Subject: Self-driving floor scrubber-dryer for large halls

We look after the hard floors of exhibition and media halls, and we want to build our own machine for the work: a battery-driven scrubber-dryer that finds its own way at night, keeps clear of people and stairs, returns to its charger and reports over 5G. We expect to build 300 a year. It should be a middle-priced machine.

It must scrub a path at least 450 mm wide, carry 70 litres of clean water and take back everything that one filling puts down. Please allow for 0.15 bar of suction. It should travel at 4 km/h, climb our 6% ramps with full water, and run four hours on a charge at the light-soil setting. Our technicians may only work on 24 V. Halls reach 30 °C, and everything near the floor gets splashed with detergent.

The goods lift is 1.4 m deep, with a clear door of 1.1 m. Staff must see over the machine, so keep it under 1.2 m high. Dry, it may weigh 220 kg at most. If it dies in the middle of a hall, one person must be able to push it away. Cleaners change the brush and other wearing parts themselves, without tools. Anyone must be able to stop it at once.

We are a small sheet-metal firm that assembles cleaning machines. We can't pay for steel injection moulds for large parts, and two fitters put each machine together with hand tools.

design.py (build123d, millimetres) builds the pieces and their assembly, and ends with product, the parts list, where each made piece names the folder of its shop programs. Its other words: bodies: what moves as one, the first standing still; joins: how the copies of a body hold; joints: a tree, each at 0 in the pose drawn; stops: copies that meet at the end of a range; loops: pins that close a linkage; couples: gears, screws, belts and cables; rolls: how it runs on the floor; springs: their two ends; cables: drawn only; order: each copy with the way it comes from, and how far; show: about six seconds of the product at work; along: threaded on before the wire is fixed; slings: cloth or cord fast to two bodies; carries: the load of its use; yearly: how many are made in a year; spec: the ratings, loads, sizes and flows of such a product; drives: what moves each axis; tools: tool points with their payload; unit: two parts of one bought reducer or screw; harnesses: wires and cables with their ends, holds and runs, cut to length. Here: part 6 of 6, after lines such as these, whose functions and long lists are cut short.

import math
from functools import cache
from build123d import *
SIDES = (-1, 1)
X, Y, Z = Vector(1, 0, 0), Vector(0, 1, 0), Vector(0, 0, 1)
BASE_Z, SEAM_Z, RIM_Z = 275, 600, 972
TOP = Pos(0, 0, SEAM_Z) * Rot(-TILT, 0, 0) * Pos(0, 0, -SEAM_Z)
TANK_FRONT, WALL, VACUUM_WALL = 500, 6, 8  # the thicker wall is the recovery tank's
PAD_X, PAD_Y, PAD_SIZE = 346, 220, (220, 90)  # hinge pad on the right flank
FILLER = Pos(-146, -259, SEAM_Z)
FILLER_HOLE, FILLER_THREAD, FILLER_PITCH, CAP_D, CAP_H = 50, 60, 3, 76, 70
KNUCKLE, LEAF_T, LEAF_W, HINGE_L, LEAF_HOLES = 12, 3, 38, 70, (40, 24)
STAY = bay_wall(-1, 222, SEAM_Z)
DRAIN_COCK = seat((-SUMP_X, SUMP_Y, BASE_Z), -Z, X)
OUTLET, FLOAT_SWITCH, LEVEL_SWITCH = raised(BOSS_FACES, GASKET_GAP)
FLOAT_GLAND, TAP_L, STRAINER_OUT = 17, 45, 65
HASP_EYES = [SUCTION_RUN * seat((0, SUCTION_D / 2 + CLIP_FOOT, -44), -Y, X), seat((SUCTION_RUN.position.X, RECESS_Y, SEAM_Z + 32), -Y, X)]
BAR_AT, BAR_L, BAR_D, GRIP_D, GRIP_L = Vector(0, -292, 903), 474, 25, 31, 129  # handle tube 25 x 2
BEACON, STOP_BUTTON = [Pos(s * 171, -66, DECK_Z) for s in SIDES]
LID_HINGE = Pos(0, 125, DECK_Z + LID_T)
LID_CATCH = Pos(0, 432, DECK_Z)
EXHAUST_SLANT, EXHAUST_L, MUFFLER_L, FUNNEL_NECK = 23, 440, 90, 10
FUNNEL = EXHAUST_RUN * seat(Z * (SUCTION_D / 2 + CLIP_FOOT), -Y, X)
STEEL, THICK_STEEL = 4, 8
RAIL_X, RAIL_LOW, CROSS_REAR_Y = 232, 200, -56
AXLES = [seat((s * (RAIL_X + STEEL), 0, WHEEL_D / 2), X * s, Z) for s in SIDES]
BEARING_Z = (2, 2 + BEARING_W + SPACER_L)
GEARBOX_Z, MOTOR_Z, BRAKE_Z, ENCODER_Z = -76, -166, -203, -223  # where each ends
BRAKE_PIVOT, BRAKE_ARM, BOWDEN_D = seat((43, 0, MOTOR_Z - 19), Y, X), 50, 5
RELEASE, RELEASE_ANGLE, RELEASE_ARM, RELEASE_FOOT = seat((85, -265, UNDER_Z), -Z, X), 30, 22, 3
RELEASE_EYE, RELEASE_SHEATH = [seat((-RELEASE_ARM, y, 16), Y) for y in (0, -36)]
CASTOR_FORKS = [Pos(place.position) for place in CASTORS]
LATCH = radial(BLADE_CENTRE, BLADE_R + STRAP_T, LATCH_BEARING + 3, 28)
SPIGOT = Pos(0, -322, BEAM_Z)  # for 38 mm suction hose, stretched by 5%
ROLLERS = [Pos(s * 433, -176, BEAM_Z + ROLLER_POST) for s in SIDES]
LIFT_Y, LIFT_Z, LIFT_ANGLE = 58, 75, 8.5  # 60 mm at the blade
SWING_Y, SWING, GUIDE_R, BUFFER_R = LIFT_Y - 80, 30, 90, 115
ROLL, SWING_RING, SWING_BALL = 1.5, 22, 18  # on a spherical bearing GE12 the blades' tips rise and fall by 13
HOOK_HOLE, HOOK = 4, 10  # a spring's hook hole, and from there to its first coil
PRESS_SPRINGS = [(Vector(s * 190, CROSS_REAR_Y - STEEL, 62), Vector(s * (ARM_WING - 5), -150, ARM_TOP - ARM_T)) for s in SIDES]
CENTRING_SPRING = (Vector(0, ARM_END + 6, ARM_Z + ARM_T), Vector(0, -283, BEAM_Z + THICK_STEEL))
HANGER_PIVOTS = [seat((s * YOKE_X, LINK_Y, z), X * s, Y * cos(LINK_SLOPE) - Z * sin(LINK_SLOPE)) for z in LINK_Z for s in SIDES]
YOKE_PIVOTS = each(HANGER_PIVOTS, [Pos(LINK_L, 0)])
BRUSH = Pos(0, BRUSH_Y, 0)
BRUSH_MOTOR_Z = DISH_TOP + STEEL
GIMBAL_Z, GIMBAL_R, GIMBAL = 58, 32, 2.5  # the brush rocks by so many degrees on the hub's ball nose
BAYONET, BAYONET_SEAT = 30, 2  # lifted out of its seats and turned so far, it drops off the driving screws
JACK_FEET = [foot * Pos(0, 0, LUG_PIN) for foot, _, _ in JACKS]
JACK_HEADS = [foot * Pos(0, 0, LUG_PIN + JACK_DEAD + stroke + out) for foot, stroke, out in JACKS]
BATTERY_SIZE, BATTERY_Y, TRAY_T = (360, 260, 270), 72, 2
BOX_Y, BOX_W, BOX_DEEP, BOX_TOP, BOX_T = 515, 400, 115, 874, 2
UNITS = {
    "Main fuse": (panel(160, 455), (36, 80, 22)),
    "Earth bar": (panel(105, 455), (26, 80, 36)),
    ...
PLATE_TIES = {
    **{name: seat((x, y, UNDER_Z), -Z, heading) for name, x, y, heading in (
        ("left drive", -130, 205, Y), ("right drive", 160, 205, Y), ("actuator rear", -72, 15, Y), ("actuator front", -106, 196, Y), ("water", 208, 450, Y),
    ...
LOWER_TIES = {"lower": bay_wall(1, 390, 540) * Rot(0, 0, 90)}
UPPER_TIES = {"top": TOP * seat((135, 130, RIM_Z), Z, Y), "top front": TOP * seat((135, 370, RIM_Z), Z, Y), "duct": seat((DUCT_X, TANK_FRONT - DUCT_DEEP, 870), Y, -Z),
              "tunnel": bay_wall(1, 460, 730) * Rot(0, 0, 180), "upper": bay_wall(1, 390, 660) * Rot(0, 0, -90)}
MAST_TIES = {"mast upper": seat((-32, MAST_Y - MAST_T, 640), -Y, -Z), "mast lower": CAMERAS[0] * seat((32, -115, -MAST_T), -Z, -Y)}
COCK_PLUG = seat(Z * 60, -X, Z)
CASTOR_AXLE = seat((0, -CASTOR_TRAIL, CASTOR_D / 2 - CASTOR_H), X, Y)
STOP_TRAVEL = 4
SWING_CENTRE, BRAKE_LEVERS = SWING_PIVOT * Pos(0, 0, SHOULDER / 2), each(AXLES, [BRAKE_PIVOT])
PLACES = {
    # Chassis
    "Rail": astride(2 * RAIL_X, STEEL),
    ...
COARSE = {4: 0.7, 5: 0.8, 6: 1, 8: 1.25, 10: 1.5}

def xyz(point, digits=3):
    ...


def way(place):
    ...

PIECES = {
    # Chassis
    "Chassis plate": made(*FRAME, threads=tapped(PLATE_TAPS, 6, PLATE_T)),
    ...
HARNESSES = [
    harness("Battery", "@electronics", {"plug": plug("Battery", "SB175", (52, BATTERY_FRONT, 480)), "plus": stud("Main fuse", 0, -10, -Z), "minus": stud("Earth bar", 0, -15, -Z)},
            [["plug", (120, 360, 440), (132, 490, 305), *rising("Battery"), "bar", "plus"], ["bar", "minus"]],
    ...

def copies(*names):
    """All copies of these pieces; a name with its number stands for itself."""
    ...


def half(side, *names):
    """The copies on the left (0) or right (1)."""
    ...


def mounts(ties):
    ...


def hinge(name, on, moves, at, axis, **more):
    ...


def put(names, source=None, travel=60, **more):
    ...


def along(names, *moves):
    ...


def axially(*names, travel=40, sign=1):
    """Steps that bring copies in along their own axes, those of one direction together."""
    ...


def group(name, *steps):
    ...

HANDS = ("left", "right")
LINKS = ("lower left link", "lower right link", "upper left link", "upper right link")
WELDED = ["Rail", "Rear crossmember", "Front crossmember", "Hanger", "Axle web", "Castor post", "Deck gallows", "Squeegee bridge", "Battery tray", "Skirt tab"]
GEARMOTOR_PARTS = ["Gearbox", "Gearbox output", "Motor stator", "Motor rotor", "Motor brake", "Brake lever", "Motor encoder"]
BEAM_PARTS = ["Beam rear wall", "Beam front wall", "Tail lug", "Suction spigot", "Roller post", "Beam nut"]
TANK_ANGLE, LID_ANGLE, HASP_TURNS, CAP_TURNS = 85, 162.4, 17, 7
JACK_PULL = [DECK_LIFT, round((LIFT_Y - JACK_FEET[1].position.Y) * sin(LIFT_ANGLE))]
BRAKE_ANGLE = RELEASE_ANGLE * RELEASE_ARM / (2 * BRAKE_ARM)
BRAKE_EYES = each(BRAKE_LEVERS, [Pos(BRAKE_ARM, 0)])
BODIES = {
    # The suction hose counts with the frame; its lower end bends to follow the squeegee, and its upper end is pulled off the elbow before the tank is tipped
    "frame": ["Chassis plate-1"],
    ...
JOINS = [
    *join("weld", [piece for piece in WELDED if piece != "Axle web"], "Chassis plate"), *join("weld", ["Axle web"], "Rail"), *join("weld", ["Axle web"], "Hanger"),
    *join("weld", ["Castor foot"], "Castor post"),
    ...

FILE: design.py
JOINTS = [
    *[hinge(f"{hand} wheel", "frame", f"{hand} wheel", axle * Pos(0, 0, BEARING_Z[1]), -X) for hand, axle in zip(HANDS, AXLES)],
    *[hinge(f"{hand} rotor", "frame", f"{hand} rotor", axle * Pos(0, 0, GEARBOX_Z), -X) for hand, axle in zip(HANDS, AXLES)],
    hinge("brake release", "frame", "release lever", RELEASE, Z, range=[0, RELEASE_ANGLE], holds_by=["Release base-1", "Release lever-1"]),
    *[hinge(f"{hand} brake lever", "frame", f"{hand} brake lever", pivot, Y * -s, range=[0, BRAKE_ANGLE]) for hand, pivot, s in zip(HANDS, BRAKE_LEVERS, SIDES)],
    *[hinge(f"{hand} castor swivel", "frame", f"{hand} castor fork", fork, Z) for hand, fork in zip(HANDS, CASTOR_FORKS)],
    *[hinge(f"{hand} castor wheel", f"{hand} castor fork", f"{hand} castor wheel", fork * CASTOR_AXLE, -X) for hand, fork in zip(HANDS, CASTOR_FORKS)],
    *[hinge(link, "frame", link, pivot, X) for link, pivot in zip(LINKS, HANGER_PIVOTS)],
    hinge("deck level", LINKS[0], "brush deck", YOKE_PIVOTS[0], X),
    hinge("deck actuator head", "frame", "deck actuator", JACK_HEADS[0], X),
    hinge("deck lift", "deck actuator", "deck rod", JACK_FEET[0], Z, type="slide", range=[0, JACK_PULL[0]]),
    hinge("brush", "brush deck", "brush", BRUSH * Pos(0, 0, BRUSH_MOTOR_Z), -Z),
    hinge("brush gimbal", "brush", "brush disc", BRUSH * Pos(0, 0, GIMBAL_Z), Z, type="ball", range={"tilt": [-GIMBAL, GIMBAL], "lean": [-GIMBAL, GIMBAL], "turn": [-1, 1]}, after={"deck lift": JACK_PULL[0] / 2}, holds_by="load"),
    hinge("squeegee arm", "frame", "squeegee arm", (0, LIFT_Y, LIFT_Z), -X),
    hinge("squeegee actuator head", "frame", "squeegee actuator", JACK_HEADS[1], X),
    hinge("squeegee lift", "squeegee actuator", "squeegee rod", JACK_FEET[1], Z, type="slide", range=[0, JACK_PULL[1]]),
    hinge("squeegee swing", "squeegee arm", "swing ball", SWING_CENTRE, Z, range=[-SWING, SWING]),
    hinge("squeegee roll", "swing ball", "squeegee", SWING_CENTRE, Y, range=[-ROLL, ROLL], after={"squeegee lift": JACK_PULL[1] / 2}, holds_by="load"),
    *[hinge(f"{hand} roller", "squeegee", f"{hand} roller", post, Z) for hand, post in zip(HANDS, ROLLERS)],
    hinge("tail wheel", "squeegee", "tail wheel", PLACES["Tail wheel"][0], -X),
    hinge("tank", "frame", "recovery tank", (PAD_X + KNUCKLE / 2, PAD_Y, SEAM_Z), Y, range=[0, TANK_ANGLE], after={"hasp screw": HASP_TURNS * 360}),
    hinge("hasp screw", "recovery tank", "hasp screw", HASP_EYES[1], -Y, type="screw", pitch=COARSE[6], range=[0, HASP_TURNS * 360], comes_out=True),
    hinge("filler cap", "frame", "filler cap", FILLER, Z, type="screw", pitch=FILLER_PITCH, range=[0, CAP_TURNS * 360], comes_out=True),
    hinge("lid", "recovery tank", "lid", TOP * LID_HINGE * Pos(0, 0, KNUCKLE / 2), X, range=[0, LID_ANGLE], holds_by="hand", after={"lid catch": 90}),
    hinge("lid catch", "recovery tank", "lid catch", TOP * LID_CATCH, way(TOP), holds_by=["Lid catch pillar-1", "Lid catch-1"]),
    hinge("drain cock", "frame", "cock plug", DRAIN_COCK * COCK_PLUG, X, holds_by=["Drain cock-1", "Cock plug-1"]),
    hinge("stop button", "recovery tank", "stop button", TOP * STOP_BUTTON, -Plane(TOP).z_dir, type="slide", range=[0, STOP_TRAVEL], holds_by=["Stop button body-1", "Stop button head-1"]),
]


def drive_steps(k):
    """One drive wheel: the hub unit is built aside, and four screws clamp the rail between it and the gearbox."""
    out, hand = X * SIDES[k], HANDS[k]
    bearings, spacers = [[f"Bearing {part} ring-{2 * k + n}" for part in ("outer", "inner")] for n in (1, 2)], half(k, "Spacer")
    return [
        group(f"{hand} hub", put(half(k, "Bearing housing")), put(bearings[0], -out), put(spacers[0], out), put(bearings[1], out), put(half(k, "Wheel shaft"), -out, 150),
              put(half(k, "Shaft seal"), out, 80), put(spacers[1], out, 80), put(half(k, "Drive key", "Wheel key"), Z)),
        along(half(k, *GEARMOTOR_PARTS), out * -6, Z * -200), put(f"@{hand} hub", out, 100), put(half(k, "Drive screw"), out, 120),
        group(f"{hand} tyre", put(half(k, "Wheel centre")), put(half(k, "Tyre"), out, 100)), put(f"@{hand} tyre", out, 150),  # the tyre is cured on its centre
        put(half(k, "Wheel washer"), out), put(half(k, "Wheel nut"), out),
    ]


ORDER = [
    # Chassis weldment, drives and castors
    put("Chassis plate"), *[put(piece, -Z) for piece in WELDED[:6] + ["Castor foot"]], *[put(piece, Z) for piece in WELDED[6:]], *axially("Plate grommet"),
    *axially(*mounts(name for name in PLATE_TIES if name != "light side"), travel=220), along(mounts(["light side"]), Z * -30, Y * 40, Z * -200),
    *axially("Arm bush", sign=-1, travel=20),
    *[group(link, put(f"Link-{k}"), *axially(f"Link bush-{k}", f"Link bush-{k + 4}", sign=-1)) for k, link in enumerate(LINKS, 1)],
    *[put(f"@{link}", way(pivot), 40) for link, pivot in zip(LINKS, HANGER_PIVOTS)], *axially("Hanger pivot"), *axially("Hanger nut", travel=20),
    *drive_steps(0), *drive_steps(1), put(["Release base", "Release lever"], -Z), *axially("Release screw"),
    *[put(half(k, "Castor plate", "Castor fork", "Castor wheel"), -Z) for k in (0, 1)], *[along(copy, Z * -13, Plane(place).x_dir * (60 if k % 4 > 1 else -60)) for k, (copy, place) in enumerate(zip(copies("Castor bolt"), PLACES["Castor bolt"]))],
    # Front skirt and solution tank. Both tanks leave the mould with their inserts locked in
    group("front skirt", put("Front skirt"), put("Bumper", Y), *axially("Sonar", "Sonar nut", "Contact pad", "Charging contact", "Contact back nut", "Contact nut")),
    along("@front skirt", Z * 2, Y * 700), put("Cover bracket", Z), *axially("Bracket nut", travel=10), *axially(*copies("Cover washer")[:4], "Front skirt screw", "Bracket screw"),
    group("solution tank", put(["Solution tank", "Foot insert", "Lower insert"]), put(["Drain cock", "Cock plug"], -Z), *axially("Filler neck", "Filler cap", *copies("Tank boss")[:2], *copies("Boss gasket")[:2], "Float switch", *mounts(LOWER_TIES), travel=80),
          *axially(*copies("Exhaust clip")[:2], *copies("Exhaust screw")[:2]),
          put("Narrow clip", -Y, 150), *axially("Wide clip-1", "Wide clip-2", *copies("Clip screw")[:4], travel=100),
          put("Tank hasp", -Y, 150), *axially("Hasp screw-1", travel=100)),
    put("Tank pad", Z), put("@solution tank", Z, 400), *axially("Tank washer", "Tank bolt", "Tap", "Strainer"),
    group("pump", put("Pump"), *axially("Water valve")), put("@pump", -Z), *axially("Pump screw"),
    # Brush deck
    group("brush hub", put("Brush hub"), *axially("Driving screw")),
    group("brush deck", put("Yoke"), put(half(0, "Lift lug"), Z), put(["Brush gearbox", "Brush motor", "Brush shaft"], Z), put("Brush dish", -Z), *axially("Brush motor screw", "Nozzle"),
          put("Brush key", X, 20), put("@brush hub", -Z), *axially("Hub washer", "Hub screw"), put("Brush", -Z, turn={"at": xyz(BRUSH), "axis": xyz(Z), "angle": -BAYONET}), put("Splash curtain", -Z), put("Curtain band", -Z)),
    put(["Deck actuator", "Deck actuator rod"], -Z, 300), *axially("Clevis pin-1"), put("@brush deck", -Z, 400), *axially("Yoke pivot"),
    along("Clevis pin-3", X * 36, Y * -40, X * -20, Y * -120, Z * -200), *axially("Yoke nut", travel=20), put(["Clevis clip-1", "Clevis clip-3"], Z, 20),
    # Squeegee arm
    group("arm weldment", put("Squeegee arm"), put(half(1, "Lift lug"), Z)),
    group("squeegee arm", put("Swing plate"), put(["Swing bush", "Swing ball"], Z), *axially("Swing stop"), put("Thrust washer", Z), put("@arm weldment", Z),
          *axially("Swing pivot", "Swing nut"), put("Centring spring", Z)),
    put(["Squeegee actuator", "Squeegee actuator rod"], -Z, 200), *axially("Clevis pin-2"), put("@squeegee arm", -Z, 150), *axially("Arm pivot"), *axially("Arm nut", travel=20), put("Press spring", -Z),
    *axially("Clevis pin-4", travel=36), put(["Clevis clip-2", "Clevis clip-4"], Z, 20),
    # Exhaust, battery, electronics and sensors
    put("Exhaust hose", in_place="threaded"), *axially("Exhaust funnel"),
    put("Drop bracket", Z), *axially("Drop screw", "Drop sensor"), put("Lidar", Z), *axially("Lidar screw"),
    *[group(f"{hand} battery strap", put(half(k, "Battery strap")), put(half(k, "Battery pad"), -Z, 300)) for k, hand in enumerate(HANDS)],
    put("Battery", Z, 400), *[put(f"@{hand} battery strap", Z, 400) for hand in HANDS], *axially("Battery screw"),
    group("electronics", put("Electronics box"), *axially("Clinch nut", "Box grommet"), *axially("Standoff", sign=-1), put("Box floor", Y, 100),
          *axially("Heat spreader", "Gap pad"), put(list(UNITS), Y, 100), put(["Power board", "Control board"], Y, 100),
          *axially("Unit screw", "Board screw", travel=100), put("Lacing bar", Y), *axially("Lacing screw", "Lacing nut", travel=12),
          *axially("Vent filter-2", *half(1, "Filter screw")), *axially("Vent filter-1", "Box fan", *half(0, "Filter screw"), travel=20)),
    put("@electronics", Z, 400), *axially("Box screw"), put("Mast washer", Z),
    group("mast", put("Sensor mast"), *axially("Mast grommet", "Depth camera", "Camera screw", "Key switch", "Key switch nut", "Cover post", "Post nut", *mounts(MAST_TIES), travel=50)),
    put("@mast", Z), *axially("Mast foot screw", "Mast head screw"), *[along(half(k, "Mast nut"), Z * -14, Y * 80, X * s * 300) for k, s in enumerate(SIDES)],
    along("Cable seal", Y * 20, X * 500),
    group("box door", put("Box door"), put("Door gasket", -Y)), along("@box door", Y * 19, X * 500), *axially("Door screw", "Air duct"),
    # Recovery tank with all that it carries
    group("top deck", put("Top deck"), *axially("Screen", "Beacon"), put(["Stop button body", "Stop button head"], way(TOP)), *axially("Panel nut", "Hinge pad"),
          put("Lid", way(TOP)), *axially("Lid seal", sign=-1), put(["Hinge base leaf-3", "Hinge moving leaf-3"], way(TOP)), *axially(*half(1, "Lid screw"), "Lid nut")),
    group("handlebar", put("Column"), put("Handlebar", X, BAR_L), *axially("Grip", travel=GRIP_L + 10)),
    group("shutoff", put(["Float shutoff", "Float ball"]), put("Intake filter", -Z, 100)),
    group("recovery tank", put(["Recovery tank", "Saddle insert", "Upper insert"]), *axially("Drain spigot", "Inlet elbow", "Hatch collar", travel=80),
          *axially("Tank boss-3", "Boss gasket-3", "Level switch", travel=80), put(["Rear prop", "Front prop"], -Z, 400),
          put("Riser hose", in_place="threaded"), along("Debris basket", Y * 45, Z * 30, Y * 185, X * 150, Y * 80, Z * 200), put("@shutoff", Z, 200),
          *axially("Fan mount", "Fan gasket", "Vacuum fan", "Fan screw", "Muffler", "Exhaust clip-3", "Exhaust screw-3"), put("Fan hose", in_place="threaded"),
          *axially("Bow handle", "Bow screw", "Wide clip-3", "Clip screw-5", "Saddle", "Deck post", *mounts(UPPER_TIES)),
          put("@handlebar", -Y, 100), *axially("Saddle cap", "Saddle screw", travel=100)),
    put("@recovery tank", Z, 400), *[put([f"Hinge base leaf-{k}", f"Hinge moving leaf-{k}"], X) for k in (1, 2)],
    *axially("Lower hinge screw", "Upper hinge screw", "Hasp screw-2"), put("Tank stay", in_place="threaded"),
    *[along(screw, Plane(STAY).z_dir * 80, Y * ((TANK_FRONT + BOX_Y) / 2 - STAY.position.Y), Z * 500) for screw in copies("Stay screw")],
    # Covers
    group("rear skirt", put("Rear skirt"), put("Light lens", -Y), put("Light strip", Y), *axially("Wheel cover")),
    put("@rear skirt", -Y, 500), put("@top deck", way(TOP)), *axially("Deck screw", *half(0, "Lid screw")), put(["Lid catch pillar", "Lid catch"], way(TOP)),
    along("Front cover", Plane(TOP).y_dir * 64, Y * 400), *axially(*copies("Cover washer")[4:], "Rear skirt screw", "Cover screw"),
    # Squeegee and hoses
    group("long strap", put("Long strap"), put("Strap end-1", -Y), *axially("Strap catch")), group("short strap", put("Short strap"), put("Strap end-2", -Y), *axially("Strap latch")),
    group("tail wheel", put("Tail wheel"), *axially("Tail sleeve")),
    group("squeegee", put("Beam top"), *[put(piece, -Z) for piece in BEAM_PARTS[:3]], *axially(*BEAM_PARTS[3:]),
          *[put(piece, -Z) for piece in ("Rear blade", "Front blade", "Front strap", "@long strap")], along("@short strap", Plane(LATCH).x_dir * -6, Plane(LATCH).z_dir * 40),
          *axially("Strap screw", "Front strap screw", "Strap clamp", "Clamp knob", "End roller", "Roller sleeve", "Roller knob"), put("@tail wheel", -Z), *axially("Tail screw", "Tail lever")),
    along("@squeegee", Y * -300), *axially("Pitch screw", "Beam knob"),
    put("Suction hose", in_place="threaded"), put("Suction clamp", in_place="opened"), put("Drain hose", in_place="threaded"),
    put("Drain clamp", in_place="opened"),  # a closed ring: it is slipped over the hose first, and pinched in place
    put("Drain plug", Z, 20),
]

product = {
    "name": "Autonomous floor scrubber-dryer",
    "yearly": 300,
    "pieces": {name: piece if "bought" in piece else {"folder": name.lower().replace(" ", "_"), **piece} for name, piece in PIECES.items()},
    "bodies": BODIES,
    "joins": JOINS,
    "joints": JOINTS,
    "loops": [
        *[{"between": [link, "brush deck"], "at": xyz(pivot), "axis": xyz(X)} for link, pivot in zip(LINKS[1:], YOKE_PIVOTS[1:])],
        # These two pins lie at the top of slots. At work each rod runs on to the middle of its slot, and its tool floats on the floor:
        # the brush by 22 each way, the squeegee's tail by 46, which is the foot of a ramp of 7 degrees
        {"between": ["deck rod", "brush deck"], "at": xyz(JACK_FEET[0]), "axis": xyz(X)},
        {"between": ["squeegee rod", "squeegee arm"], "at": xyz(JACK_FEET[1]), "axis": xyz(X)},
    ],
    "stops": [
        {"joint": "squeegee swing", "at": SWING, "between": ["Swing stop-1", "Squeegee arm-1"]},
        {"joint": "squeegee swing", "at": -SWING, "between": ["Swing stop-2", "Squeegee arm-1"]},
        {"joint": "tank", "at": 0, "between": ["Recovery tank-1", "Solution tank-1"]},
        {"joint": "lid", "at": 0, "between": ["Lid-1", "Top deck-1"]},
        {"joint": "lid", "at": LID_ANGLE, "between": ["Lid-1", "Top deck-1"]},
    ],
    "couples": [{"follows": f"{hand} rotor", "drive": f"{hand} wheel", "ratio": 30, "between": half(k, "Motor rotor", "Gearbox output"), "unit": True} for k, hand in enumerate(HANDS)]
    + [{"follows": f"{hand} brake lever", "drive": "brake release", "ratio": BRAKE_ANGLE / RELEASE_ANGLE, "cable": True} for hand in HANDS],
    # The Bowden cable's wire ends on the left brake lever, and its sheath on the right one
    "cables": [{"d": BOWDEN_D, "finish": "black plastic", "through": [
        *[[f"{hand} brake lever", xyz(eye), xyz(X)] for hand, eye in zip(HANDS, BRAKE_EYES)], ["frame", [110, CROSS_REAR_Y - STEEL, 220], xyz(-Y)],
        ["frame", xyz(RELEASE * RELEASE_SHEATH), xyz(-Y)], ["release lever", xyz(RELEASE * RELEASE_EYE), xyz(-Y)]]}],
    "rolls": {"along": [0, 1, 0], "wheels": [[f"{hand} {wheel}", f"{tyre}-{k}"] for k, hand in enumerate(HANDS, 1) for wheel, tyre in (("wheel", "Tyre"), ("castor wheel", "Castor wheel"))]},
    "springs": [
        *[{"copy": f"Press spring-{k}", "from": ["frame", xyz(a - X * s * HOOK_HOLE / 2)], "to": ["squeegee arm", xyz(b + X * s * HOOK_HOLE / 2)]} for k, (s, (a, b)) in enumerate(zip(SIDES, PRESS_SPRINGS), 1)],
        {"copy": "Centring spring-1", "from": ["squeegee arm", xyz(CENTRING_SPRING[0] - Y * HOOK_HOLE / 2)], "to": ["squeegee", xyz(CENTRING_SPRING[1] + Y * HOOK_HOLE / 2)]},
    ],
    "slings": [["Tank stay-1", "frame", "recovery tank"]],
    "drives": [
        *[{"joint": f"{hand} wheel", "by": half(k, "Motor stator", "Motor rotor"), "rated": 21, "peak": 45, "speed": 600, "brake": True} for k, hand in enumerate(HANDS)],
        {"joint": "brush", "by": ["Brush gearbox-1", "Brush shaft-1"], "rated": 22, "peak": 40, "speed": 1200},
        # The actuators have no brakes: their screws lock themselves
        {"joint": "deck lift", "by": ["Deck actuator-1", "Deck actuator rod-1"], "rated": 1000, "peak": 1200, "speed": 12, "brake": True},
        {"joint": "squeegee lift", "by": ["Squeegee actuator-1", "Squeegee actuator rod-1"], "rated": 1000, "peak": 1200, "speed": 12, "brake": True},
    ],
    "order": ORDER,
    "harnesses": HARNESSES,
    "show": [
        {"light": True, "seconds": 0.5},
        {"move": {"roll": 600, "brush": 1440, "squeegee swing": 4}, "seconds": 1.5, "steady": True},
        {"move": {"roll": 1200, "brush": 2880, "squeegee swing": -4}, "seconds": 1.5, "steady": True},
        {"move": {"roll": 1500, "brush": 3600, "squeegee swing": 0}, "seconds": 1},
        {"move": {"deck lift": 42, "squeegee lift": 22}, "seconds": 3.5},
    ],
    "tools": [{"on": "Solution tank-1", "at": [0, BATTERY_Y, (BASE_Z + SEAM_Z) / 2], "payload_kg": 70}],  # the payload is the water in this tank
    "carries": [{"on": ["Solution tank-1"], "newtons": 690}],  # 70 litres of water
    "spec": {"grams": 198000,
             "volts": 24, "run_hours": 4,  # 4.6 at 750 W, with fan and brush turned down and a tenth of the charge kept; 2.4 hours with both at full power
             "flows": [{"of": "air", "bar": 0.15, "in": xyz(SPIGOT * Pos(0, 0, 10)), "out": xyz(FUNNEL * Pos(0, 0, -EXHAUST_L))},  # 0.15 bar of vacuum
                       {"of": "water", "bar": 0.03, "in": xyz(FILLER), "out": xyz(OUTLET * Pos(0, 0, TAP_L / 2))},  # and on through strainer, pump and valve to the nozzle
                       {"of": "water", "bar": 0.03, "in": xyz(FILLER), "out": xyz(DRAIN_COCK * Pos(0, 0, 100)), "open": {"drain cock": 90}, "shut": {"drain cock": 0}, "bore": 18}]},
}
